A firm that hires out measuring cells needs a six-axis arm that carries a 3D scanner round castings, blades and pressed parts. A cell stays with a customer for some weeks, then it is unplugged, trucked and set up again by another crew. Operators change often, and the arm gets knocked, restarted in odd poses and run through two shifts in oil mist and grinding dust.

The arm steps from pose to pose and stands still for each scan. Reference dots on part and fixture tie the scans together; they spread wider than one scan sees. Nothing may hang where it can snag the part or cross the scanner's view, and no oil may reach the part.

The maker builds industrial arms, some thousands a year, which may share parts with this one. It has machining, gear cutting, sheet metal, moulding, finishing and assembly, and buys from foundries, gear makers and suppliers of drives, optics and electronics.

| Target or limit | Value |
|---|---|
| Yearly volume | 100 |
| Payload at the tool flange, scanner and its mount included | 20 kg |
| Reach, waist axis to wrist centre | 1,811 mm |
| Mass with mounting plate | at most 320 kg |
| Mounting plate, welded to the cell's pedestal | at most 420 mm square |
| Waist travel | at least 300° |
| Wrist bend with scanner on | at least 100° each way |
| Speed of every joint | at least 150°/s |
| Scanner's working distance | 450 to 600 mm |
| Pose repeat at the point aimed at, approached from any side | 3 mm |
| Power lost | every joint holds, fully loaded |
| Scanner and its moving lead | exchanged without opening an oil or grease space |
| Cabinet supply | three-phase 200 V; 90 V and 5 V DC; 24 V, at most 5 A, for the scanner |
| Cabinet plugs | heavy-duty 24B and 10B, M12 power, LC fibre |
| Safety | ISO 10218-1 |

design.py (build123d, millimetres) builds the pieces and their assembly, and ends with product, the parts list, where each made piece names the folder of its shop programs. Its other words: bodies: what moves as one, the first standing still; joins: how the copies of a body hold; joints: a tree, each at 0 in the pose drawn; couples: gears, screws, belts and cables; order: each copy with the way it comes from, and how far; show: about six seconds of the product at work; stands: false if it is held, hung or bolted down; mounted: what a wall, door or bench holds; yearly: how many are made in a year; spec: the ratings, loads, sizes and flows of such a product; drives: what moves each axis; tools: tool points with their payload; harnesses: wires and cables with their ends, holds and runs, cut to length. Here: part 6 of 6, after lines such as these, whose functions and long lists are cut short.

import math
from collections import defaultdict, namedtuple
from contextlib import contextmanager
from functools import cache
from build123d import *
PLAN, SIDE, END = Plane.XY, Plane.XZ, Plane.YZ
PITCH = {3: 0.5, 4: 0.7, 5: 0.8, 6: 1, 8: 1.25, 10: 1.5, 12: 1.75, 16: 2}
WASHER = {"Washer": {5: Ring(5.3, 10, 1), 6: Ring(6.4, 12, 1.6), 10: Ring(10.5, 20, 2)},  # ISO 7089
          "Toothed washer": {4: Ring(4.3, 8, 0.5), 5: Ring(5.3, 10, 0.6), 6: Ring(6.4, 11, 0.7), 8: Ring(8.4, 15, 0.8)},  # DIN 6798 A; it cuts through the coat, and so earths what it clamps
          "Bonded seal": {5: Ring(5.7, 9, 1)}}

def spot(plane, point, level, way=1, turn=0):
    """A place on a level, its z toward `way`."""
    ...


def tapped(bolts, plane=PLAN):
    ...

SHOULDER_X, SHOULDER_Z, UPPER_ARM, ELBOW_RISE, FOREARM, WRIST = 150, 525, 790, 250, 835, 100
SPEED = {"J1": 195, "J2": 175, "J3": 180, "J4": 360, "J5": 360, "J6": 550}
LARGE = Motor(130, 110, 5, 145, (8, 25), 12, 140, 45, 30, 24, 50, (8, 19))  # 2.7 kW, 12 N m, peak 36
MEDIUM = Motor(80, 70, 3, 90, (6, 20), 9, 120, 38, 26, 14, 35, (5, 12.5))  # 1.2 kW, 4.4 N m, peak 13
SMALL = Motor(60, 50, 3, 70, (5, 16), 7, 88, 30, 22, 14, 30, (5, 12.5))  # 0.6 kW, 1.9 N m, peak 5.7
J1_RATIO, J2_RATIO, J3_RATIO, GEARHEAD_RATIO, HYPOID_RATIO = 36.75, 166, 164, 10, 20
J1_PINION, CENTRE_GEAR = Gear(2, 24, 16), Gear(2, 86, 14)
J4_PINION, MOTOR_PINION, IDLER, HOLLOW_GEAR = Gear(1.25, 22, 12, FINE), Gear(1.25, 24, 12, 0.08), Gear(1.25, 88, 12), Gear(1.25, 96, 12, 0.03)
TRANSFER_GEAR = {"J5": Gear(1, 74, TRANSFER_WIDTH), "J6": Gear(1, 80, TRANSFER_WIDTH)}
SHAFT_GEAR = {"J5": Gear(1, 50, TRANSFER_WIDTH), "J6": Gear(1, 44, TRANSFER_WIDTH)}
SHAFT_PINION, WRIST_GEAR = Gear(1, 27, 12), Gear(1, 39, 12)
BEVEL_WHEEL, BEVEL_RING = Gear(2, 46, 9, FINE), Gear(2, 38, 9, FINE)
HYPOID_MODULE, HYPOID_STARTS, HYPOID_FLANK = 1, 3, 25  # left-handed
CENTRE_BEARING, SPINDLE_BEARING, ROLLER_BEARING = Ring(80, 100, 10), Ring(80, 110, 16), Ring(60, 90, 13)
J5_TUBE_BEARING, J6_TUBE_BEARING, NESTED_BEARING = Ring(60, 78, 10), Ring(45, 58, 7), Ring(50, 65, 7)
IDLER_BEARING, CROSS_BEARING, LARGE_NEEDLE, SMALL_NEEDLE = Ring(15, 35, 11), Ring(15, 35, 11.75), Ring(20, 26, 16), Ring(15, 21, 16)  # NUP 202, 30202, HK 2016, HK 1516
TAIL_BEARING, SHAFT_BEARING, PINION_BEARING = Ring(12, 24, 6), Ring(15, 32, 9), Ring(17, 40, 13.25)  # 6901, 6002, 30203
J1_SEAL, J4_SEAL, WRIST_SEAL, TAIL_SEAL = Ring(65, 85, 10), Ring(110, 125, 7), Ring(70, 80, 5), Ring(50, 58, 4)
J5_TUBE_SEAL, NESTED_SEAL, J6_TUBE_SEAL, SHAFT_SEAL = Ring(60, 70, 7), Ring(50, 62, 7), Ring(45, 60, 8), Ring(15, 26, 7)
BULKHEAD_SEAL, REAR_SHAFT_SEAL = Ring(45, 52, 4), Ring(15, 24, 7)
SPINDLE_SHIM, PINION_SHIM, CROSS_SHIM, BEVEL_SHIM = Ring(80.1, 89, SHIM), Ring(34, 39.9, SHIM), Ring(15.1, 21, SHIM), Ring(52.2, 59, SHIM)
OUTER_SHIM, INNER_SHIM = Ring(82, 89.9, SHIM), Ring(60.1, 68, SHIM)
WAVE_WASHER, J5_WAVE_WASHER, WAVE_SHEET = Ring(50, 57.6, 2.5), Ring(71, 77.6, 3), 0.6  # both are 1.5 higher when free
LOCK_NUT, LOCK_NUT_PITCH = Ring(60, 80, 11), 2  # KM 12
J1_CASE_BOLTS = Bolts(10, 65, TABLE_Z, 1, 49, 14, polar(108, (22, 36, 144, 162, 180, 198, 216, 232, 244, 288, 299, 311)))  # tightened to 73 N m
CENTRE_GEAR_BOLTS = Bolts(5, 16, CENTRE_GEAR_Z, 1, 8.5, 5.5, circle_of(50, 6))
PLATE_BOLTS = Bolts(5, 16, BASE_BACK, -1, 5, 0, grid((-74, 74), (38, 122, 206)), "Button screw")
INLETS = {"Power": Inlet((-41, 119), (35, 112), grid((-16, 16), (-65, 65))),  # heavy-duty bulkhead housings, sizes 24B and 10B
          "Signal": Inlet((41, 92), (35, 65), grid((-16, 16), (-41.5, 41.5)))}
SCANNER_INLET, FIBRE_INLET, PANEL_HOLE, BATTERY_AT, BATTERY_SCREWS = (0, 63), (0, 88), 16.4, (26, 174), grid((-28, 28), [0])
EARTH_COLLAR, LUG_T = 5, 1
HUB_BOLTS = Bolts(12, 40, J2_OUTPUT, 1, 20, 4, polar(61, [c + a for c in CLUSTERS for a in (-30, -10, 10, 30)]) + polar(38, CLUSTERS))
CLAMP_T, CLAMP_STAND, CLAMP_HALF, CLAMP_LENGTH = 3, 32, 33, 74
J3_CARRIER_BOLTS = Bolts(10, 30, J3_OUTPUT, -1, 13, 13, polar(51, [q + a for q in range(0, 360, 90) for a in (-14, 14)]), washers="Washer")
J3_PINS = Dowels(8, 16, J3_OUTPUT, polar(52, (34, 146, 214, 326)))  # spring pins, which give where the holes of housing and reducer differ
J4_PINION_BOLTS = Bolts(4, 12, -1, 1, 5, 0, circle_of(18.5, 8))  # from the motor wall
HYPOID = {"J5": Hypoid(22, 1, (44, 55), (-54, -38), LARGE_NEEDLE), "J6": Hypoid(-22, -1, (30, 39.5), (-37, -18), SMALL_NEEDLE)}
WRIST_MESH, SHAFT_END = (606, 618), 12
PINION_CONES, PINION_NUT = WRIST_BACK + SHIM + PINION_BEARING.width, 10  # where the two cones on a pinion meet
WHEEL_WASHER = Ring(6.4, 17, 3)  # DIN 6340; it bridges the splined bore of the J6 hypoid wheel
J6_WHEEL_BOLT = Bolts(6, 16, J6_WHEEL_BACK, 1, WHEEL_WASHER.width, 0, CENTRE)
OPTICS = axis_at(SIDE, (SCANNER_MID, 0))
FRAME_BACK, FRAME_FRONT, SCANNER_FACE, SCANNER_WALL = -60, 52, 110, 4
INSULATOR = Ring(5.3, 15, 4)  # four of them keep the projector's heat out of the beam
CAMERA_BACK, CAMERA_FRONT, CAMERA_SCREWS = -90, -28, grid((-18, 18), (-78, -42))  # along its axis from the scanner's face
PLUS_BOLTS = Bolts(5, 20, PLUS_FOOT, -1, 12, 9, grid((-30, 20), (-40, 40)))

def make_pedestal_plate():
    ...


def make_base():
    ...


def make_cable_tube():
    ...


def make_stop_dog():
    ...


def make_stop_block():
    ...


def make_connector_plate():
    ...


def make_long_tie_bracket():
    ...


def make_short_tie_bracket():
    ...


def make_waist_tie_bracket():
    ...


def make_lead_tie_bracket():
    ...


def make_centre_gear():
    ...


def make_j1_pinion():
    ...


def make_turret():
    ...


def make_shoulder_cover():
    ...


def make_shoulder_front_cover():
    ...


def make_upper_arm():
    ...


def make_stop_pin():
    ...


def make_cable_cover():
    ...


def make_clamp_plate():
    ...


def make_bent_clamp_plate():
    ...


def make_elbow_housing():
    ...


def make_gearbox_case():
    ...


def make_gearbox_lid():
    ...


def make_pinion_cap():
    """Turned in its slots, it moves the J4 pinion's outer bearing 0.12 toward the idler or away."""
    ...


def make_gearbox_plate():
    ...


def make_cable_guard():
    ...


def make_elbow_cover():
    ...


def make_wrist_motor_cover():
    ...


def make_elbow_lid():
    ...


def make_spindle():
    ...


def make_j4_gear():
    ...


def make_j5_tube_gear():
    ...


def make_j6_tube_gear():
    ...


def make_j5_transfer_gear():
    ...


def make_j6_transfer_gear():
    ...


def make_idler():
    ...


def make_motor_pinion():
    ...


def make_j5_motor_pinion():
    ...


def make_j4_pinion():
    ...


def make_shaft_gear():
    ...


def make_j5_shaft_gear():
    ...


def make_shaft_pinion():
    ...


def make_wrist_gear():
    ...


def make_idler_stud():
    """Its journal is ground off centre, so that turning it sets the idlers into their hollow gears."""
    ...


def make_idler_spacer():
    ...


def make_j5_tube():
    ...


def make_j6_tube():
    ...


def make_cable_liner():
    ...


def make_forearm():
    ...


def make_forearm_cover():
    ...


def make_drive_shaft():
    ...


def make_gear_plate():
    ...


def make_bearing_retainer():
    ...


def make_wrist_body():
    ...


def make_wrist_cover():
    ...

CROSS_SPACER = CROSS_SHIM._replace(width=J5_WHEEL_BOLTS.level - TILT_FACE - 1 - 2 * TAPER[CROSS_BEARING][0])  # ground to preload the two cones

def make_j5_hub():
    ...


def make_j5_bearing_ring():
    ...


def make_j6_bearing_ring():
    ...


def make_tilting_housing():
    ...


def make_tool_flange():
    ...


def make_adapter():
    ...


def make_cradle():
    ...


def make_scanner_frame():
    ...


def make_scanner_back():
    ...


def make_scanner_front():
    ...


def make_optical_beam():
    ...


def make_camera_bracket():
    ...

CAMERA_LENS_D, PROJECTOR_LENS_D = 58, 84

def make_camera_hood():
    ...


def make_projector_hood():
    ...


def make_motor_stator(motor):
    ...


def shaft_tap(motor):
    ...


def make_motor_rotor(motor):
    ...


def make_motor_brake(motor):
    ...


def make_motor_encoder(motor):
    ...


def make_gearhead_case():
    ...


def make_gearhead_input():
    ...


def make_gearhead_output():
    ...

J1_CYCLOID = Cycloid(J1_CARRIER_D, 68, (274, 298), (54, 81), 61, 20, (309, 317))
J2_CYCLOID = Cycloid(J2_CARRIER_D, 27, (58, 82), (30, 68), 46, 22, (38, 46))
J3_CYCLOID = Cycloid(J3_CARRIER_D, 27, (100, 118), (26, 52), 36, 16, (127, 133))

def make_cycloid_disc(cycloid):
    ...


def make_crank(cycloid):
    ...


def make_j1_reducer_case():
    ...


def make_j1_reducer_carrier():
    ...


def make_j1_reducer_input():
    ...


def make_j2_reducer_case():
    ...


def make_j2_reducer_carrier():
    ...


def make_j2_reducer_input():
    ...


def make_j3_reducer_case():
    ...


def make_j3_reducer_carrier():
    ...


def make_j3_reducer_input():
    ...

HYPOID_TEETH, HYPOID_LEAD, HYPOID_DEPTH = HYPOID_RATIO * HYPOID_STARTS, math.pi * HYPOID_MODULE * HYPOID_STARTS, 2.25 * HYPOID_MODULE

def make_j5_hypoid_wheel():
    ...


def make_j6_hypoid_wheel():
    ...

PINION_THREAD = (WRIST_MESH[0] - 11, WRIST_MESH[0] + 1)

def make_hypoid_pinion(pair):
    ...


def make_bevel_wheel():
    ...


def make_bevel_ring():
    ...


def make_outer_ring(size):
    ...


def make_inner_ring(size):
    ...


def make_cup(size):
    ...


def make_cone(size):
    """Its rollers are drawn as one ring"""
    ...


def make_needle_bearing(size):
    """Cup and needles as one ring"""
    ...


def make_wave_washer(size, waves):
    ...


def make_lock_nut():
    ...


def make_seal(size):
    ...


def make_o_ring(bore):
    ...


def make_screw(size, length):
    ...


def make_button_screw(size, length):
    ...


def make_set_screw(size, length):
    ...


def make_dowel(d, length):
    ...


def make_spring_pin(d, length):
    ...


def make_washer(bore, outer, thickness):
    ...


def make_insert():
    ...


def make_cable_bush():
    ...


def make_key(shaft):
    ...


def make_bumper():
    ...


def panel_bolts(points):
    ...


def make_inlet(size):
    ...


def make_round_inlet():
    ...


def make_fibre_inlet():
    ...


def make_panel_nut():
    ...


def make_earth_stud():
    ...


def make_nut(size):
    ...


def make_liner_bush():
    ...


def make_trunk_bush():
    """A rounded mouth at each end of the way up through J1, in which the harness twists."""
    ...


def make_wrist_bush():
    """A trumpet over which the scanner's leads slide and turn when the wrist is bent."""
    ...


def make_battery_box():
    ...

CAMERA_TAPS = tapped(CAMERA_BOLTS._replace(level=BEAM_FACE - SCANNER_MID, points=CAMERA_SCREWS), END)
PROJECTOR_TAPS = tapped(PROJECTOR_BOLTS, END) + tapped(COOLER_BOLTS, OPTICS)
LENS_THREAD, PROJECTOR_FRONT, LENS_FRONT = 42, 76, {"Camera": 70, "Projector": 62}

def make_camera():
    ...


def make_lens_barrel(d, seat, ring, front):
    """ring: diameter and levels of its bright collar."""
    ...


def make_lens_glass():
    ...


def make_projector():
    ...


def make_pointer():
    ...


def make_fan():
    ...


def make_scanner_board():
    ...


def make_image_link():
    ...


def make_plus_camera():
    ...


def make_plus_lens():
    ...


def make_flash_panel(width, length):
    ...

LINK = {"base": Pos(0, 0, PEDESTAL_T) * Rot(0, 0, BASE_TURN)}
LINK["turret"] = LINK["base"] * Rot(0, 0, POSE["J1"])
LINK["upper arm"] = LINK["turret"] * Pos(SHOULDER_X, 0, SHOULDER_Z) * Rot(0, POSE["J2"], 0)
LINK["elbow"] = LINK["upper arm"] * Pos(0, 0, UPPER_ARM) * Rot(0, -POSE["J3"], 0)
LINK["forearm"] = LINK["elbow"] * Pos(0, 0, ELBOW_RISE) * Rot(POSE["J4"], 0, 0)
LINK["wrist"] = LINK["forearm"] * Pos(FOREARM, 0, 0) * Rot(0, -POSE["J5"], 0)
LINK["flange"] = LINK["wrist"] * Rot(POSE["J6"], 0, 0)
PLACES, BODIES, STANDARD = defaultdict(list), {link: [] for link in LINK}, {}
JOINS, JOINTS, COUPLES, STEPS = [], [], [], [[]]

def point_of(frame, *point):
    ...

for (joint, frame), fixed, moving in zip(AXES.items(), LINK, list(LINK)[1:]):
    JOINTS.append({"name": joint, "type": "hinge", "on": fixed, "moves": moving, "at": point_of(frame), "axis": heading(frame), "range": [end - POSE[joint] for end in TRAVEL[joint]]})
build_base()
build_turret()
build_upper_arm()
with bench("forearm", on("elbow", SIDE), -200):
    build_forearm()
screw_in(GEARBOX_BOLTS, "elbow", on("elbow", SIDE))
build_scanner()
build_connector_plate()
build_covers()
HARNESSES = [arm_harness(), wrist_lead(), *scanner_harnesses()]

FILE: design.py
# ================================================================ the product
YELLOW, GREY, BLACK, ANODISED, STEEL = "#ffc20e paint", "#4b4e53 paint", "#26272b paint", "#1b1c1f anodised", "steel"
CAST_IRON, CAST_ALUMINIUM, ALUMINIUM, GEAR_STEEL, SHAFT_STEEL, SHEET = "cast iron", "aluminium A356", "aluminium 6061-T6", "alloy steel 42CrMo4", "steel C45", "steel DC01"
MILD_STEEL, STRONG_SHEET, CASE_STEEL = "mild steel S235", "structural steel S355", "case-hardening steel 16MnCr5"
MADE = [
    (MILD_STEEL, GREY, ["Pedestal plate", "Connector plate"]), (CAST_IRON, GREY, ["Base"]), (CAST_IRON, YELLOW, ["Turret", "Upper arm"]),
    (CAST_ALUMINIUM, YELLOW, ["Elbow housing", "Gearbox case", "Gearbox lid", "Forearm", "Forearm cover", "Wrist body", "Tilting housing"]),
    (CAST_ALUMINIUM, BLACK, ["Scanner frame", "Scanner back", "Scanner front"]),
    (ALUMINIUM, YELLOW, ["Gear plate", "Wrist cover"]), (ALUMINIUM, "aluminium", ["Optical beam"]),
    (ALUMINIUM, ANODISED, ["J5 bearing ring", "J6 bearing ring", "Adapter", "Cradle", "Camera bracket", "Camera hood", "Projector hood"]),
    (GEAR_STEEL, STEEL, ["Centre gear", "J1 pinion", "J4 gear", "J5 tube gear", "J6 tube gear", "J5 transfer gear", "J6 transfer gear", "Idler", "Motor pinion",
                         "J5 motor pinion", "Shaft gear", "J5 shaft gear", "Shaft pinion", "Wrist gear", "Stop pin"]), (CASE_STEEL, STEEL, ["J4 pinion"]), (STRONG_SHEET, STEEL, ["Bearing retainer"]),
    (SHAFT_STEEL, STEEL, ["Cable tube", "Spindle", "Idler stud", "Idler spacer", "J5 tube", "J6 tube", "Drive shaft", "J5 hub"]),
    (SHAFT_STEEL, "blackened steel", ["Tool flange", "Pinion cap"]), (GEAR_STEEL, "blackened steel", ["Stop dog"]), (GEAR_STEEL, YELLOW, ["Stop block"]),
    ("stainless steel 304", "stainless steel", ["Cable liner"]),
    (SHEET, YELLOW, ["Cable cover", "Elbow lid"]), (SHEET, BLACK, ["Gearbox plate"]),
    (STRONG_SHEET, YELLOW, ["Clamp plate", "Bent clamp plate", "Cable guard", "Long tie bracket", "Waist tie bracket", "Short tie bracket", "Lead tie bracket"]),
    ("ABS", "#ffc20e plastic", ["Shoulder cover", "Shoulder front cover", "Elbow cover", "Wrist motor cover"]), ("FR4", "green", ["Scanner board"])]


def threads(cuts):
    return [{"male": False, "d": cut.d, "pitch": PITCH[cut.d], "from": point_of(spot(cut.plane, p, cut.level)), "to": point_of(spot(cut.plane, p, cut.level - cut.way * cut.depth))}
            for cut in cuts for p in cut.points]


def fine_thread(male, d, pitch, start, end, plane=PLAN):
    return [{"male": male, "d": d, "pitch": pitch, "from": point_of(plane.location, 0, 0, start), "to": point_of(plane.location, 0, 0, end)}]


def unit(name, material, *parts):
    """The pieces of one bought unit, from rows of (piece, finish, grams) or (piece, finish, grams, threads)."""
    return {piece: {"bought": name, "material": "glass" if piece.endswith("glass") else material, "finish": finish, "grams": grams, **({"threads": more[0]} if more else {})}
            for piece, finish, grams, *more in parts}


def servo(size, motor, rating, *grams):
    finishes = {"stator": "black paint", "rotor": STEEL, "brake": "black paint", "encoder": "#c0281e plastic"}
    return unit(f"AC servo motor 200 V {rating}, 5000 rpm, with spring-applied brake 90 V and absolute encoder, shaft keyed and tapped, with lip seal", "steel",
                *[(f"{size} motor {part}", finish, g, threads([shaft_tap(motor)] * (part == "rotor"))) for (part, finish), g in zip(finishes.items(), grams)])


def reducer(joint, name, grams, **taps):
    return unit(name, "steel", *[(f"{joint} reducer {part}", "#141417 paint" if part == "case" else STEEL, g, threads(tapped(taps[part])) if part in taps else [])
                                 for part, g in zip(("case", "carrier", "disc", "crank", "input"), grams)])


STEM_THREAD = fine_thread(True, PINION_NUT, PITCH[PINION_NUT], *PINION_THREAD[::-1])
BOUGHT = {
    **servo("Large", LARGE, "2.7 kW 12 N m", 6500, 2450, 1600, 300), **servo("Medium", MEDIUM, "1.2 kW 4.4 N m", 2400, 900, 700, 150), **servo("Small", SMALL, "0.6 kW 1.9 N m", 1200, 430, 380, 90),
    **reducer("J1", f"hollow cycloidal reducer {J1_RATIO}:1, 980 N m, with main bearings, lip seal and pin holes to drawing", (8000, 6600, 1050, 330, 750), case=J1_CASE_BOLTS, input=CENTRE_GEAR_BOLTS),
    **reducer("J2", f"cycloidal reducer {J2_RATIO}:1, 1584 N m, with main bearings, lip seal and pin holes to drawing", (5200, 6300, 1000, 330, 400), carrier=HUB_BOLTS),
    **reducer("J3", f"cycloidal reducer {J3_RATIO}:1, 600 N m, with main bearings and lip seal", (1700, 3200, 480, 140, 230), carrier=J3_CARRIER_BOLTS),
    **unit(f"planetary gearbox {GEARHEAD_RATIO}:1, frame 60, with output flange and lip seal, backlash 3 minutes", "steel",
           ("Gearhead case", ANODISED, 560), ("Gearhead output", STEEL, 170, threads(tapped(J4_PINION_BOLTS))), ("Gearhead input", STEEL, 50)),
    # A gear cutter makes the hypoid and bevel pairs to the drawing, and laps each pair together.
    **unit(f"hypoid gear pair, {HYPOID_STARTS} and {HYPOID_TEETH} teeth, wheel 110, case-hardened and lapped", "steel", ("J5 hypoid wheel", STEEL, 520), ("J5 hypoid pinion", STEEL, 500, STEM_THREAD)),
    **unit(f"hypoid gear pair, {HYPOID_STARTS} and {HYPOID_TEETH} teeth, wheel 79, case-hardened and lapped", "steel", ("J6 hypoid wheel", STEEL, 300), ("J6 hypoid pinion", STEEL, 480, STEM_THREAD)),
    **unit("bevel gear pair, module 2, 46 and 38 teeth, case-hardened and lapped", "steel", ("Bevel wheel", STEEL, 410, threads(tapped(J6_WHEEL_BOLT))), ("Bevel ring", STEEL, 300)),
    **unit("rubber buffer sleeve 28 x 40 x 28", "rubber", ("Bumper", "black rubber", 22)),
    **unit("modular heavy-duty bulkhead connector, size 24B, two modules of 4 pins 40 A and four of 8 pins 16 A, 400 V", "aluminium",
           ("Power inlet", "grey paint", 380, threads(tapped(panel_bolts(INLETS["Power"].screws))))),
    **unit("heavy-duty bulkhead connector, size 10B, 42 pins 10 A, 250 V", "aluminium", ("Signal inlet", "grey paint", 190, threads(tapped(panel_bolts(INLETS["Signal"].screws))))),
    **unit("M12 power panel socket, 4 pins, M16 x 1.5", "brass", ("Scanner inlet", "nickel", 25, fine_thread(True, 16, 1.5, 0, -14))),
    **unit("LC fibre panel coupler, M16 x 1.5", "brass", ("Fibre inlet", "nickel", 25, fine_thread(True, 16, 1.5, 0, -14))),
    **unit("panel nut M16 x 1.5", "brass", ("Panel nut", "nickel", 3, fine_thread(False, 16, 1.5, 0, 3))),
    **unit("panel battery box 6 V with four C cells and a 0.5 A fuse", "ABS", ("Battery box", "black plastic", 360, threads(tapped(panel_bolts(BATTERY_SCREWS))))),
    **unit("earth stud M5 with toothed collar", "brass", ("Earth stud", "nickel", 6, fine_thread(True, 5, PITCH[5], 0, -PLATE_BOLTS.grip) + fine_thread(True, 5, PITCH[5], EARTH_COLLAR, EARTH_COLLAR + 8))),
    **unit("tube end bush 35", "PA6", ("Liner bush", "black plastic", 3)),
    **unit("bell-mouth cable bush 58", "acetal (POM)", ("Trunk bush", "black plastic", 13)),
    **unit("bell-mouth cable bush 46", "acetal (POM)", ("Wrist bush", "black plastic", 12)),
    **unit("spacer sleeve M4 x 32", "steel", ("Clamp spacer", "zinc steel", 9)),
    **unit("insulating washer 5.3 x 15 x 4", "phenolic laminate", ("Insulator", "brown plastic", 1)),
    **unit("slotted spring pin ISO 8752 8 x 16, heavy duty, 42.76 kN", "spring steel", ("Spring pin 8x16", "blackened steel", 4)),
    **unit("parallel key DIN 6885 A 4 x 4 x 16", "steel", ("Key", STEEL, 2)),
    **unit("lock nut KM 12, M60 x 2", "steel", ("Lock nut", STEEL, 160, fine_thread(False, LOCK_NUT.bore, LOCK_NUT_PITCH, 0, LOCK_NUT.width))),
    **unit("split square cable grommet 14 x 14, bore 5", "rubber", ("Cable bush", "black rubber", 3)),
    **unit("heavy washer DIN 6340 6.4 x 17 x 3, hardened and tempered to 350 HV", "steel", ("Wheel washer", "blackened steel", 5)),
    **unit("camera, 12 megapixels, with trigger input, USB 5 V 4 W", "aluminium", ("Camera", ANODISED, 380, threads(CAMERA_TAPS) + fine_thread(False, LENS_THREAD, 1, CAMERA_FRONT, CAMERA_FRONT - 8))),
    **unit("measuring lens, M42", "aluminium", ("Camera lens", "#55585f paint", 330, fine_thread(True, LENS_THREAD, 1, CAMERA_FRONT, CAMERA_FRONT - 6)), ("Camera glass", "#1c2f6e plastic", 15)),
    **unit("fringe projector, blue LED with pattern chip, cooler, trigger outputs and aiming contact, 24 V 60 W", "aluminium",
           ("Projector", ANODISED, 1400, threads(PROJECTOR_TAPS) + fine_thread(False, LENS_THREAD, 1, PROJECTOR_FRONT, PROJECTOR_FRONT - 8, OPTICS))),
    **unit("projection lens, M42", "aluminium", ("Projector lens", "#55585f paint", 650, fine_thread(True, LENS_THREAD, 1, PROJECTOR_FRONT - SCANNER_FACE, PROJECTOR_FRONT - SCANNER_FACE - 6)),
           ("Projector glass", "#2f9bff plastic", 15)),
    **unit("laser pointer module 5 V 1 mW with JST PH socket", "aluminium", ("Pointer", "aluminium", 35)),
    **unit("fan 50 x 15, 24 V 2 W", "PBT", ("Fan", "black plastic", 25)),
    **unit("USB to fibre converter, four ports, 24 V 20 W", "aluminium", ("Image link", "aluminium", 140)),
    **unit("photogrammetry camera with flash panels, USB 5 V 7 W", "aluminium", ("Plus camera", BLACK, 1700, threads(tapped(PLUS_BOLTS, END))), ("Plus lens", "#55585f paint", 120),
           ("Plus glass", "#1c2f6e plastic", 15), ("Narrow flash", "#f2efd0 plastic", 2), ("Square flash", "#f2efd0 plastic", 2)),
    "Wave washer": {"bought": "wave spring washer 50 x 57.6 x 0.6, 4 high when free", "material": "spring steel", "finish": "blackened steel", "grams": 3, "flexible": True},
    "J5 wave washer": {"bought": "wave spring washer 71 x 77.6 x 0.6, five waves, 4.5 high when free, 150 N", "material": "spring steel", "finish": "blackened steel", "grams": 4, "flexible": True},
    "Earth nut": {"bought": "ISO4032 M5"}, "Nut M10": {"bought": "ISO4032 M10"}, "Insert": {"bought": "INSERT M5x5", "finish": "brass"},
    **{f"Set screw {size}": {"bought": f"ISO4026 {size}", "finish": "blackened steel"} for size in ("M6x6", "M10x10")}}


def drive(joint, size, n, torque, ratio, efficiency, bears, **words):
    """Torque at the joint from the motor's, and three times that at peak, as far as the gearing bears them."""
    given = round(torque * ratio * efficiency)
    return {"joint": joint, "by": [f"{size} motor stator-{n}", f"{size} motor rotor-{n}"], "rated": min(given, bears[0]), "peak": min(3 * given, bears[1]),
            "speed": SPEED[joint], "brake": True, **words}


J4_RATIO = GEARHEAD_RATIO * HOLLOW_GEAR.teeth / J4_PINION.teeth
WRIST_RATIO = {joint: HOLLOW_GEAR.teeth / MOTOR_PINION.teeth * gear.teeth / TRANSFER_GEAR[joint].teeth * WRIST_GEAR.teeth / SHAFT_PINION.teeth * HYPOID_RATIO for joint, gear in SHAFT_GEAR.items()}
WRIST_EFFICIENCY = 0.667 * 0.92 * 0.94  # the hypoid pair in slow moves, at a friction of 0.1; the spur gears; seals and bearings


def copies(piece, shape):
    return [place * shape for place in PLACES[piece]]


if __name__ == "__main__":
    assembly = Compound(children=[
        *copies("Pedestal plate", make_pedestal_plate()),  # Pedestal plate
        *copies("Base", make_base()),  # Base
        *copies("Trunk bush", make_trunk_bush()),  # Trunk bush
        *copies("Set screw M10x10", make_set_screw(10, 10)),  # Set screw M10x10
        *copies("Screw M16x45", make_screw(16, 45)),  # Screw M16x45
        *copies("Stop dog", make_stop_dog()),  # Stop dog
        *copies("Screw M8x20", make_screw(8, 20)),  # Screw M8x20
        *copies("Cable tube", make_cable_tube()),  # Cable tube
        *copies("Screw M5x12", make_screw(5, 12)),  # Screw M5x12
        *copies("J1 reducer case", make_j1_reducer_case()),  # J1 reducer case
        *copies("J1 reducer carrier", make_j1_reducer_carrier()),  # J1 reducer carrier
        *copies("J1 reducer input", make_j1_reducer_input()),  # J1 reducer input
        *copies("J1 reducer crank", make_crank(J1_CYCLOID)),  # J1 reducer crank
        *copies("J1 reducer disc", make_cycloid_disc(J1_CYCLOID)),  # J1 reducer disc
        *copies("O-ring 196", make_o_ring(196)),  # O-ring 196
        *copies("O-ring 160", make_o_ring(160)),  # O-ring 160
        *copies("Screw M12x70", make_screw(12, 70)),  # Screw M12x70
        *copies("Centre gear", make_centre_gear()),  # Centre gear
        *copies("Screw M5x16", make_screw(5, 16)),  # Screw M5x16
        *copies("Centre bearing outer ring", make_outer_ring(CENTRE_BEARING)),  # Centre bearing outer ring
        *copies("Centre bearing inner ring", make_inner_ring(CENTRE_BEARING)),  # Centre bearing inner ring
        *copies("Turret", make_turret()),  # Turret
        *copies("J1 seal", make_seal(J1_SEAL)),  # J1 seal
        *copies("Dowel 8x16", make_dowel(8, 16)),  # Dowel 8x16
        *copies("Stop block", make_stop_block()),  # Stop block
        *copies("Screw M10x30", make_screw(10, 30)),  # Screw M10x30
        *copies("Button screw M8x10", make_button_screw(8, 10)),  # Button screw M8x10
        *copies("Set screw M6x6", make_set_screw(6, 6)),  # Set screw M6x6
        *copies("Earth stud", make_earth_stud()),  # Earth stud
        *copies("Earth nut", make_nut(5)),  # Earth nut
        *copies("Screw M10x65", make_screw(10, 65)),  # Screw M10x65
        *copies("Waist tie bracket", make_waist_tie_bracket()),  # Waist tie bracket
        *copies("Toothed washer M5", make_washer(*WASHER["Toothed washer"][5])),  # Toothed washer M5
        *copies("Short tie bracket", make_short_tie_bracket()),  # Short tie bracket
        *copies("Large motor stator", make_motor_stator(LARGE)),  # Large motor stator
        *copies("Large motor brake", make_motor_brake(LARGE)),  # Large motor brake
        *copies("Large motor encoder", make_motor_encoder(LARGE)),  # Large motor encoder
        *copies("Large motor rotor", make_motor_rotor(LARGE)),  # Large motor rotor
        *copies("O-ring 110", make_o_ring(110)),  # O-ring 110
        *copies("J1 pinion", make_j1_pinion()),  # J1 pinion
        *copies("Set screw M4x8", make_set_screw(4, 8)),  # Set screw M4x8
        *copies("Screw M8x25", make_screw(8, 25)),  # Screw M8x25
        *copies("J2 reducer case", make_j2_reducer_case()),  # J2 reducer case
        *copies("J2 reducer carrier", make_j2_reducer_carrier()),  # J2 reducer carrier
        *copies("J2 reducer input", make_j2_reducer_input()),  # J2 reducer input
        *copies("J2 reducer crank", make_crank(J2_CYCLOID)),  # J2 reducer crank
        *copies("J2 reducer disc", make_cycloid_disc(J2_CYCLOID)),  # J2 reducer disc
        *copies("O-ring 190", make_o_ring(190)),  # O-ring 190
        *copies("O-ring 40", make_o_ring(40)),  # O-ring 40
        *copies("O-ring 8", make_o_ring(8)),  # O-ring 8
        *copies("Screw M8x35", make_screw(8, 35)),  # Screw M8x35
        *copies("Screw M8x40", make_screw(8, 40)),  # Screw M8x40
        *copies("Upper arm", make_upper_arm()),  # Upper arm
        *copies("Stop pin", make_stop_pin()),  # Stop pin
        *copies("Screw M8x50", make_screw(8, 50)),  # Screw M8x50
        *copies("Bumper", make_bumper()),  # Bumper
        *copies("Screw M12x40", make_screw(12, 40)),  # Screw M12x40
        *copies("J3 reducer case", make_j3_reducer_case()),  # J3 reducer case
        *copies("J3 reducer carrier", make_j3_reducer_carrier()),  # J3 reducer carrier
        *copies("J3 reducer input", make_j3_reducer_input()),  # J3 reducer input
        *copies("J3 reducer crank", make_crank(J3_CYCLOID)),  # J3 reducer crank
        *copies("J3 reducer disc", make_cycloid_disc(J3_CYCLOID)),  # J3 reducer disc
        *copies("O-ring 134", make_o_ring(134)),  # O-ring 134
        *copies("O-ring 74", make_o_ring(74)),  # O-ring 74
        *copies("Screw M6x25", make_screw(6, 25)),  # Screw M6x25
        *copies("Elbow housing", make_elbow_housing()),  # Elbow housing
        *copies("Dowel 10x24", make_dowel(10, 24)),  # Dowel 10x24
        *copies("Spring pin 8x16", make_spring_pin(J3_PINS.d, J3_PINS.length)),  # Spring pin 8x16
        *copies("Washer M10", make_washer(*WASHER["Washer"][10])),  # Washer M10
        *copies("Medium motor stator", make_motor_stator(MEDIUM)),  # Medium motor stator
        *copies("Medium motor brake", make_motor_brake(MEDIUM)),  # Medium motor brake
        *copies("Medium motor encoder", make_motor_encoder(MEDIUM)),  # Medium motor encoder
        *copies("Medium motor rotor", make_motor_rotor(MEDIUM)),  # Medium motor rotor
        *copies("O-ring 70", make_o_ring(70)),  # O-ring 70
        *copies("Screw M5x55", make_screw(5, 55)),  # Screw M5x55
        *copies("Screw M6x20", make_screw(6, 20)),  # Screw M6x20
        *copies("Cable guard", make_cable_guard()),  # Cable guard
        *copies("Toothed washer M6", make_washer(*WASHER["Toothed washer"][6])),  # Toothed washer M6
        *copies("Screw M6x16", make_screw(6, 16)),  # Screw M6x16
        *copies("Lead tie bracket", make_lead_tie_bracket()),  # Lead tie bracket
        *copies("Forearm", make_forearm()),  # Forearm
        *copies("O-ring 84", make_o_ring(84)),  # O-ring 84
        *copies("Bulkhead seal", make_seal(BULKHEAD_SEAL)),  # Bulkhead seal
        *copies("J6 tube", make_j6_tube()),  # J6 tube
        *copies("J6 transfer gear", make_j6_transfer_gear()),  # J6 transfer gear
        *copies("J6 tube bearing outer ring", make_outer_ring(J6_TUBE_BEARING)),  # J6 tube bearing outer ring
        *copies("J6 tube bearing inner ring", make_inner_ring(J6_TUBE_BEARING)),  # J6 tube bearing inner ring
        *copies("Nested bearing outer ring", make_outer_ring(NESTED_BEARING)),  # Nested bearing outer ring
        *copies("Nested bearing inner ring", make_inner_ring(NESTED_BEARING)),  # Nested bearing inner ring
        *copies("J5 tube", make_j5_tube()),  # J5 tube
        *copies("J5 transfer gear", make_j5_transfer_gear()),  # J5 transfer gear
        *copies("Nested seal", make_seal(NESTED_SEAL)),  # Nested seal
        *copies("J5 tube bearing outer ring", make_outer_ring(J5_TUBE_BEARING)),  # J5 tube bearing outer ring
        *copies("J5 tube bearing inner ring", make_inner_ring(J5_TUBE_BEARING)),  # J5 tube bearing inner ring
        *copies("Spindle", make_spindle()),  # Spindle
        *copies("J5 tube seal", make_seal(J5_TUBE_SEAL)),  # J5 tube seal

        *copies("J5 wave washer", make_wave_washer(J5_WAVE_WASHER, 5)),  # J5 wave washer
        *copies("Bonded seal M5", make_washer(*WASHER["Bonded seal"][5])),  # Bonded seal M5
        *copies("Gearbox lid", make_gearbox_lid()),  # Gearbox lid
        *copies("Spindle bearing outer ring", make_outer_ring(SPINDLE_BEARING)),  # Spindle bearing outer ring
        *copies("Spindle bearing inner ring", make_inner_ring(SPINDLE_BEARING)),  # Spindle bearing inner ring
        *copies("J4 seal", make_seal(J4_SEAL)),  # J4 seal
        *copies("Dowel 6x16", make_dowel(6, 16)),  # Dowel 6x16
        *copies("Spindle shim", make_washer(*SPINDLE_SHIM)),  # Spindle shim
        *copies("J4 gear", make_j4_gear()),  # J4 gear
        *copies("Dowel 5x10", make_dowel(5, 10)),  # Dowel 5x10
        *copies("Screw M4x16", make_screw(4, 16)),  # Screw M4x16
        *copies("J5 tube gear", make_j5_tube_gear()),  # J5 tube gear
        *copies("J6 tube gear", make_j6_tube_gear()),  # J6 tube gear
        *copies("Gearbox case", make_gearbox_case()),  # Gearbox case
        *copies("Wave washer", make_wave_washer(WAVE_WASHER, 3)),  # Wave washer
        *copies("O-ring 12", make_o_ring(12)),  # O-ring 12
        *copies("Idler stud", make_idler_stud()),  # Idler stud
        *copies("Nut M10", make_nut(10)),  # Nut M10
        *copies("Idler", make_idler()),  # Idler
        *copies("Idler bearing outer ring", make_outer_ring(IDLER_BEARING)),  # Idler bearing outer ring
        *copies("Idler bearing inner ring", make_inner_ring(IDLER_BEARING)),  # Idler bearing inner ring
        *copies("Idler spacer", make_idler_spacer()),  # Idler spacer
        *copies("Screw M6x70", make_screw(6, 70)),  # Screw M6x70
        *copies("Pinion cap", make_pinion_cap()),  # Pinion cap
        *copies("O-ring 33", make_o_ring(33)),  # O-ring 33
        *copies("Needle bearing HK2016", make_needle_bearing(LARGE_NEEDLE)),  # Needle bearing HK2016
        *copies("Washer M5", make_washer(*WASHER["Washer"][5])),  # Washer M5
        *copies("J6 tube seal", make_seal(J6_TUBE_SEAL)),  # J6 tube seal
        *copies("Gearbox plate", make_gearbox_plate()),  # Gearbox plate
        *copies("Button screw M4x10", make_button_screw(4, 10)),  # Button screw M4x10
        *copies("Cable liner", make_cable_liner()),  # Cable liner
        *copies("Liner bush", make_liner_bush()),  # Liner bush
        *copies("J5 shaft gear", make_j5_shaft_gear()),  # J5 shaft gear
        *copies("Shaft gear", make_shaft_gear()),  # Shaft gear
        *copies("Drive shaft", make_drive_shaft()),  # Drive shaft
        *copies("Rear shaft seal", make_seal(REAR_SHAFT_SEAL)),  # Rear shaft seal
        *copies("Tail bearing outer ring", make_outer_ring(TAIL_BEARING)),  # Tail bearing outer ring
        *copies("Tail bearing inner ring", make_inner_ring(TAIL_BEARING)),  # Tail bearing inner ring
        *copies("Shaft bearing outer ring", make_outer_ring(SHAFT_BEARING)),  # Shaft bearing outer ring
        *copies("Shaft bearing inner ring", make_inner_ring(SHAFT_BEARING)),  # Shaft bearing inner ring
        *copies("Key", make_key(SHAFT_END)),  # Key
        *copies("Set screw M4x5", make_set_screw(4, 5)),  # Set screw M4x5
        *copies("Gear plate", make_gear_plate()),  # Gear plate
        *copies("Button screw M5x6", make_button_screw(5, 6)),  # Button screw M5x6
        *copies("Shaft seal", make_seal(SHAFT_SEAL)),  # Shaft seal
        *copies("Screw M8x60", make_screw(8, 60)),  # Screw M8x60
        *copies("Shaft pinion", make_shaft_pinion()),  # Shaft pinion
        *copies("Wrist body", make_wrist_body()),  # Wrist body
        *copies("Needle bearing HK1516", make_needle_bearing(SMALL_NEEDLE)),  # Needle bearing HK1516
        *copies("Outer shim", make_washer(*OUTER_SHIM)),  # Outer shim
        *copies("Wrist bearing outer ring", make_outer_ring(ROLLER_BEARING)),  # Wrist bearing outer ring
        *copies("Wrist bearing inner ring", make_inner_ring(ROLLER_BEARING)),  # Wrist bearing inner ring
        *copies("J5 bearing ring", make_j5_bearing_ring()),  # J5 bearing ring
        *copies("Wrist seal", make_seal(WRIST_SEAL)),  # Wrist seal
        *copies("Screw M4x10", make_screw(4, 10)),  # Screw M4x10
        *copies("Tilting housing", make_tilting_housing()),  # Tilting housing
        *copies("Tail seal", make_seal(TAIL_SEAL)),  # Tail seal
        *copies("Wrist bush", make_wrist_bush()),  # Wrist bush
        *copies("Tool flange", make_tool_flange()),  # Tool flange
        *copies("J6 bearing ring", make_j6_bearing_ring()),  # J6 bearing ring
        *copies("Lock nut", make_lock_nut()),  # Lock nut
        *copies("Bevel shim", make_washer(*BEVEL_SHIM)),  # Bevel shim
        *copies("Bevel ring", make_bevel_ring()),  # Bevel ring
        *copies("J5 hub", make_j5_hub()),  # J5 hub
        *copies("Bevel wheel", make_bevel_wheel()),  # Bevel wheel
        *copies("Cross shim", make_washer(*CROSS_SHIM)),  # Cross shim
        *copies("Cross bearing outer ring", make_cup(CROSS_BEARING)),  # Cross bearing outer ring
        *copies("Cross bearing inner ring", make_cone(CROSS_BEARING)),  # Cross bearing inner ring
        *copies("Cross spacer", make_washer(*CROSS_SPACER)),  # Cross spacer
        *copies("Inner shim", make_washer(*INNER_SHIM)),  # Inner shim
        *copies("J5 hypoid wheel", make_j5_hypoid_wheel()),  # J5 hypoid wheel
        *copies("Screw M5x14", make_screw(5, 14)),  # Screw M5x14
        *copies("J5 hypoid pinion", make_hypoid_pinion(HYPOID["J5"])),  # J5 hypoid pinion
        *copies("Pinion bearing outer ring", make_cup(PINION_BEARING)),  # Pinion bearing outer ring
        *copies("Pinion bearing inner ring", make_cone(PINION_BEARING)),  # Pinion bearing inner ring
        *copies("Pinion shim", make_washer(*PINION_SHIM)),  # Pinion shim
        *copies("J6 hypoid pinion", make_hypoid_pinion(HYPOID["J6"])),  # J6 hypoid pinion
        *copies("Bearing retainer", make_bearing_retainer()),  # Bearing retainer
        *copies("Wrist gear", make_wrist_gear()),  # Wrist gear
        *copies("J6 hypoid wheel", make_j6_hypoid_wheel()),  # J6 hypoid wheel
        *copies("Wheel washer", make_washer(*WHEEL_WASHER)),  # Wheel washer
        *copies("O-ring 112", make_o_ring(112)),  # O-ring 112
        *copies("Wrist cover", make_wrist_cover()),  # Wrist cover
        *copies("Screw M4x8", make_screw(4, 8)),  # Screw M4x8
        *copies("Screw M8x65", make_screw(8, 65)),  # Screw M8x65
        *copies("Washer M6", make_washer(*WASHER["Washer"][6])),  # Washer M6
        *copies("Screw M6x30", make_screw(6, 30)),  # Screw M6x30
        *copies("Forearm cover", make_forearm_cover()),  # Forearm cover
        *copies("Small motor stator", make_motor_stator(SMALL)),  # Small motor stator
        *copies("Small motor brake", make_motor_brake(SMALL)),  # Small motor brake
        *copies("Small motor encoder", make_motor_encoder(SMALL)),  # Small motor encoder
        *copies("Small motor rotor", make_motor_rotor(SMALL)),  # Small motor rotor
        *copies("O-ring 50", make_o_ring(50)),  # O-ring 50
        *copies("Gearhead case", make_gearhead_case()),  # Gearhead case
        *copies("Gearhead output", make_gearhead_output()),  # Gearhead output
        *copies("Gearhead input", make_gearhead_input()),  # Gearhead input
        *copies("J4 pinion", make_j4_pinion()),  # J4 pinion
        *copies("Screw M4x12", make_screw(4, 12)),  # Screw M4x12
        *copies("Screw M5x60", make_screw(5, 60)),  # Screw M5x60
        *copies("J5 motor pinion", make_j5_motor_pinion()),  # J5 motor pinion
        *copies("Motor pinion", make_motor_pinion()),  # Motor pinion
        *copies("Screw M10x40", make_screw(10, 40)),  # Screw M10x40
        *copies("Cradle", make_cradle()),  # Cradle
        *copies("Adapter", make_adapter()),  # Adapter
        *copies("Cable bush", make_cable_bush()),  # Cable bush
        *copies("Scanner frame", make_scanner_frame()),  # Scanner frame
        *copies("Scanner back", make_scanner_back()),  # Scanner back
        *copies("Scanner inlet", make_round_inlet()),  # Scanner inlet
        *copies("Panel nut", make_panel_nut()),  # Panel nut
        *copies("Fibre inlet", make_fibre_inlet()),  # Fibre inlet
        *copies("Scanner board", make_scanner_board()),  # Scanner board
        *copies("Screw M3x8", make_screw(3, 8)),  # Screw M3x8
        *copies("Image link", make_image_link()),  # Image link
        *copies("Optical beam", make_optical_beam()),  # Optical beam
        *copies("Insulator", make_washer(*INSULATOR)),  # Insulator
        *copies("Projector", make_projector()),  # Projector
        *copies("Camera", make_camera()),  # Camera
        *copies("Fan", make_fan()),  # Fan
        *copies("Screw M5x20", make_screw(5, 20)),  # Screw M5x20
        *copies("Screw M4x25", make_screw(4, 25)),  # Screw M4x25
        *copies("Plus camera", make_plus_camera()),  # Plus camera
        *copies("Plus lens", make_plus_lens()),  # Plus lens
        *copies("Plus glass", make_lens_glass()),  # Plus glass
        *copies("Narrow flash", make_flash_panel(46, 14)),  # Narrow flash
        *copies("Square flash", make_flash_panel(22, 33)),  # Square flash
        *copies("Camera bracket", make_camera_bracket()),  # Camera bracket
        *copies("Scanner front", make_scanner_front()),  # Scanner front
        *copies("Screw M4x60", make_screw(4, 60)),  # Screw M4x60
        *copies("Button screw M3x4", make_button_screw(3, 4)),  # Button screw M3x4
        *copies("Pointer", make_pointer()),  # Pointer
        *copies("Camera lens", make_lens_barrel(CAMERA_LENS_D, CAMERA_FRONT, (77, 16, 20), LENS_FRONT["Camera"])),  # Camera lens
        *copies("Camera glass", make_lens_glass()),  # Camera glass
        *copies("Camera hood", make_camera_hood()),  # Camera hood
        *copies("Projector lens", make_lens_barrel(PROJECTOR_LENS_D, PROJECTOR_FRONT - SCANNER_FACE, (110, 2, 8), LENS_FRONT["Projector"])),  # Projector lens
        *copies("Projector glass", make_lens_glass()),  # Projector glass
        *copies("Projector hood", make_projector_hood()),  # Projector hood
        *copies("Connector plate", make_connector_plate()),  # Connector plate
        *copies("Power inlet", make_inlet(INLETS["Power"])),  # Power inlet
        *copies("Signal inlet", make_inlet(INLETS["Signal"])),  # Signal inlet
        *copies("Battery box", make_battery_box()),  # Battery box
        *copies("Long tie bracket", make_long_tie_bracket()),  # Long tie bracket
        *copies("Screw M5x8", make_screw(5, 8)),  # Screw M5x8
        *copies("Button screw M5x16", make_button_screw(5, 16)),  # Button screw M5x16
        *copies("Clamp spacer", make_washer(4.3, 8, CLAMP_STAND)),  # Clamp spacer
        *copies("Clamp plate", make_clamp_plate()),  # Clamp plate
        *copies("Bent clamp plate", make_bent_clamp_plate()),  # Bent clamp plate
        *copies("Toothed washer M4", make_washer(*WASHER["Toothed washer"][4])),  # Toothed washer M4
        *copies("Screw M4x45", make_screw(4, 45)),  # Screw M4x45
        *copies("Cable cover", make_cable_cover()),  # Cable cover
        *copies("Toothed washer M8", make_washer(*WASHER["Toothed washer"][8])),  # Toothed washer M8
        *copies("Button screw M8x12", make_button_screw(8, 12)),  # Button screw M8x12
        *copies("Elbow cover", make_elbow_cover()),  # Elbow cover
        *copies("Insert", make_insert()),  # Insert
        *copies("Button screw M5x12", make_button_screw(5, 12)),  # Button screw M5x12
        *copies("Elbow lid", make_elbow_lid()),  # Elbow lid
        *copies("Button screw M4x8", make_button_screw(4, 8)),  # Button screw M4x8
        *copies("Wrist motor cover", make_wrist_motor_cover()),  # Wrist motor cover
        *copies("Screw M5x40", make_screw(5, 40)),  # Screw M5x40
        *copies("Shoulder front cover", make_shoulder_front_cover()),  # Shoulder front cover
        *copies("Button screw M5x10", make_button_screw(5, 10)),  # Button screw M5x10
        *copies("Shoulder cover", make_shoulder_cover()),  # Shoulder cover
    ])

product = {
    "name": "Six-axis arm with 3D scanner",
    "yearly": 100,  # of this arm with this scanner
    "pieces": {**{name: {"folder": name.lower().replace(" ", "_"), "material": material, "finish": finish} for material, finish, names in MADE for name in names}, **BOUGHT, **STANDARD},
    "bodies": BODIES,
    "joins": JOINS,
    "joints": JOINTS,
    "couples": COUPLES,
    "drives": [
        drive("J1", "Large", 1, 12, J1_RATIO * CENTRE_GEAR.teeth / J1_PINION.teeth, 0.85, (980, 2450)),
        drive("J2", "Large", 2, 12, J2_RATIO, 0.85, (1584, 3960)),
        drive("J3", "Medium", 1, 4.4, J3_RATIO, 0.85, (600, 1500)),
        drive("J4", "Small", 1, 1.9, J4_RATIO, 0.9, (80, 160)),
        drive("J5", "Small", 2, 1.9, WRIST_RATIO["J5"], WRIST_EFFICIENCY, (90, 170), **{"with": "J4"}),
        drive("J6", "Small", 3, 1.9, WRIST_RATIO["J6"] * BEVEL_RING.teeth / BEVEL_WHEEL.teeth, 0.97 * WRIST_EFFICIENCY, (30, 45), **{"with": "J5"})],  # it turns with J4 as well
    "tools": [{"on": "Tool flange-1", "at": point_of(LINK["flange"], WRIST, 0, 0), "payload_kg": 20}],  # the scanner with its adapter is this payload, not a load beside it
    "harnesses": HARNESSES,
    "order": STEPS[0],
    "show": [
        {"move": {"J1": -25, "J2": 25, "J3": 50, "J4": -15, "J5": -20, "J6": 67}, "seconds": 1.5}, {"light": True, "seconds": 0.4},
        {"move": {"J1": -60, "J2": 55, "J3": 85, "J4": 45, "J5": -150, "J6": -40}, "seconds": 1.8}, {"light": True, "seconds": 0.4},
        {"move": {"J1": 0, "J2": 0, "J3": 0, "J4": 0, "J5": 0, "J6": 0}, "seconds": 2}],
    "stands": False,
    "mounted": ["Pedestal plate-1"],  # it is welded to the cell's pedestal, which is anchored to the floor
    "spec": {"grams": 286000},  # arm 250 kg, scanner 14 kg and pedestal plate 18 kg; 4 kg for the added camera and the adapter is an estimate
}
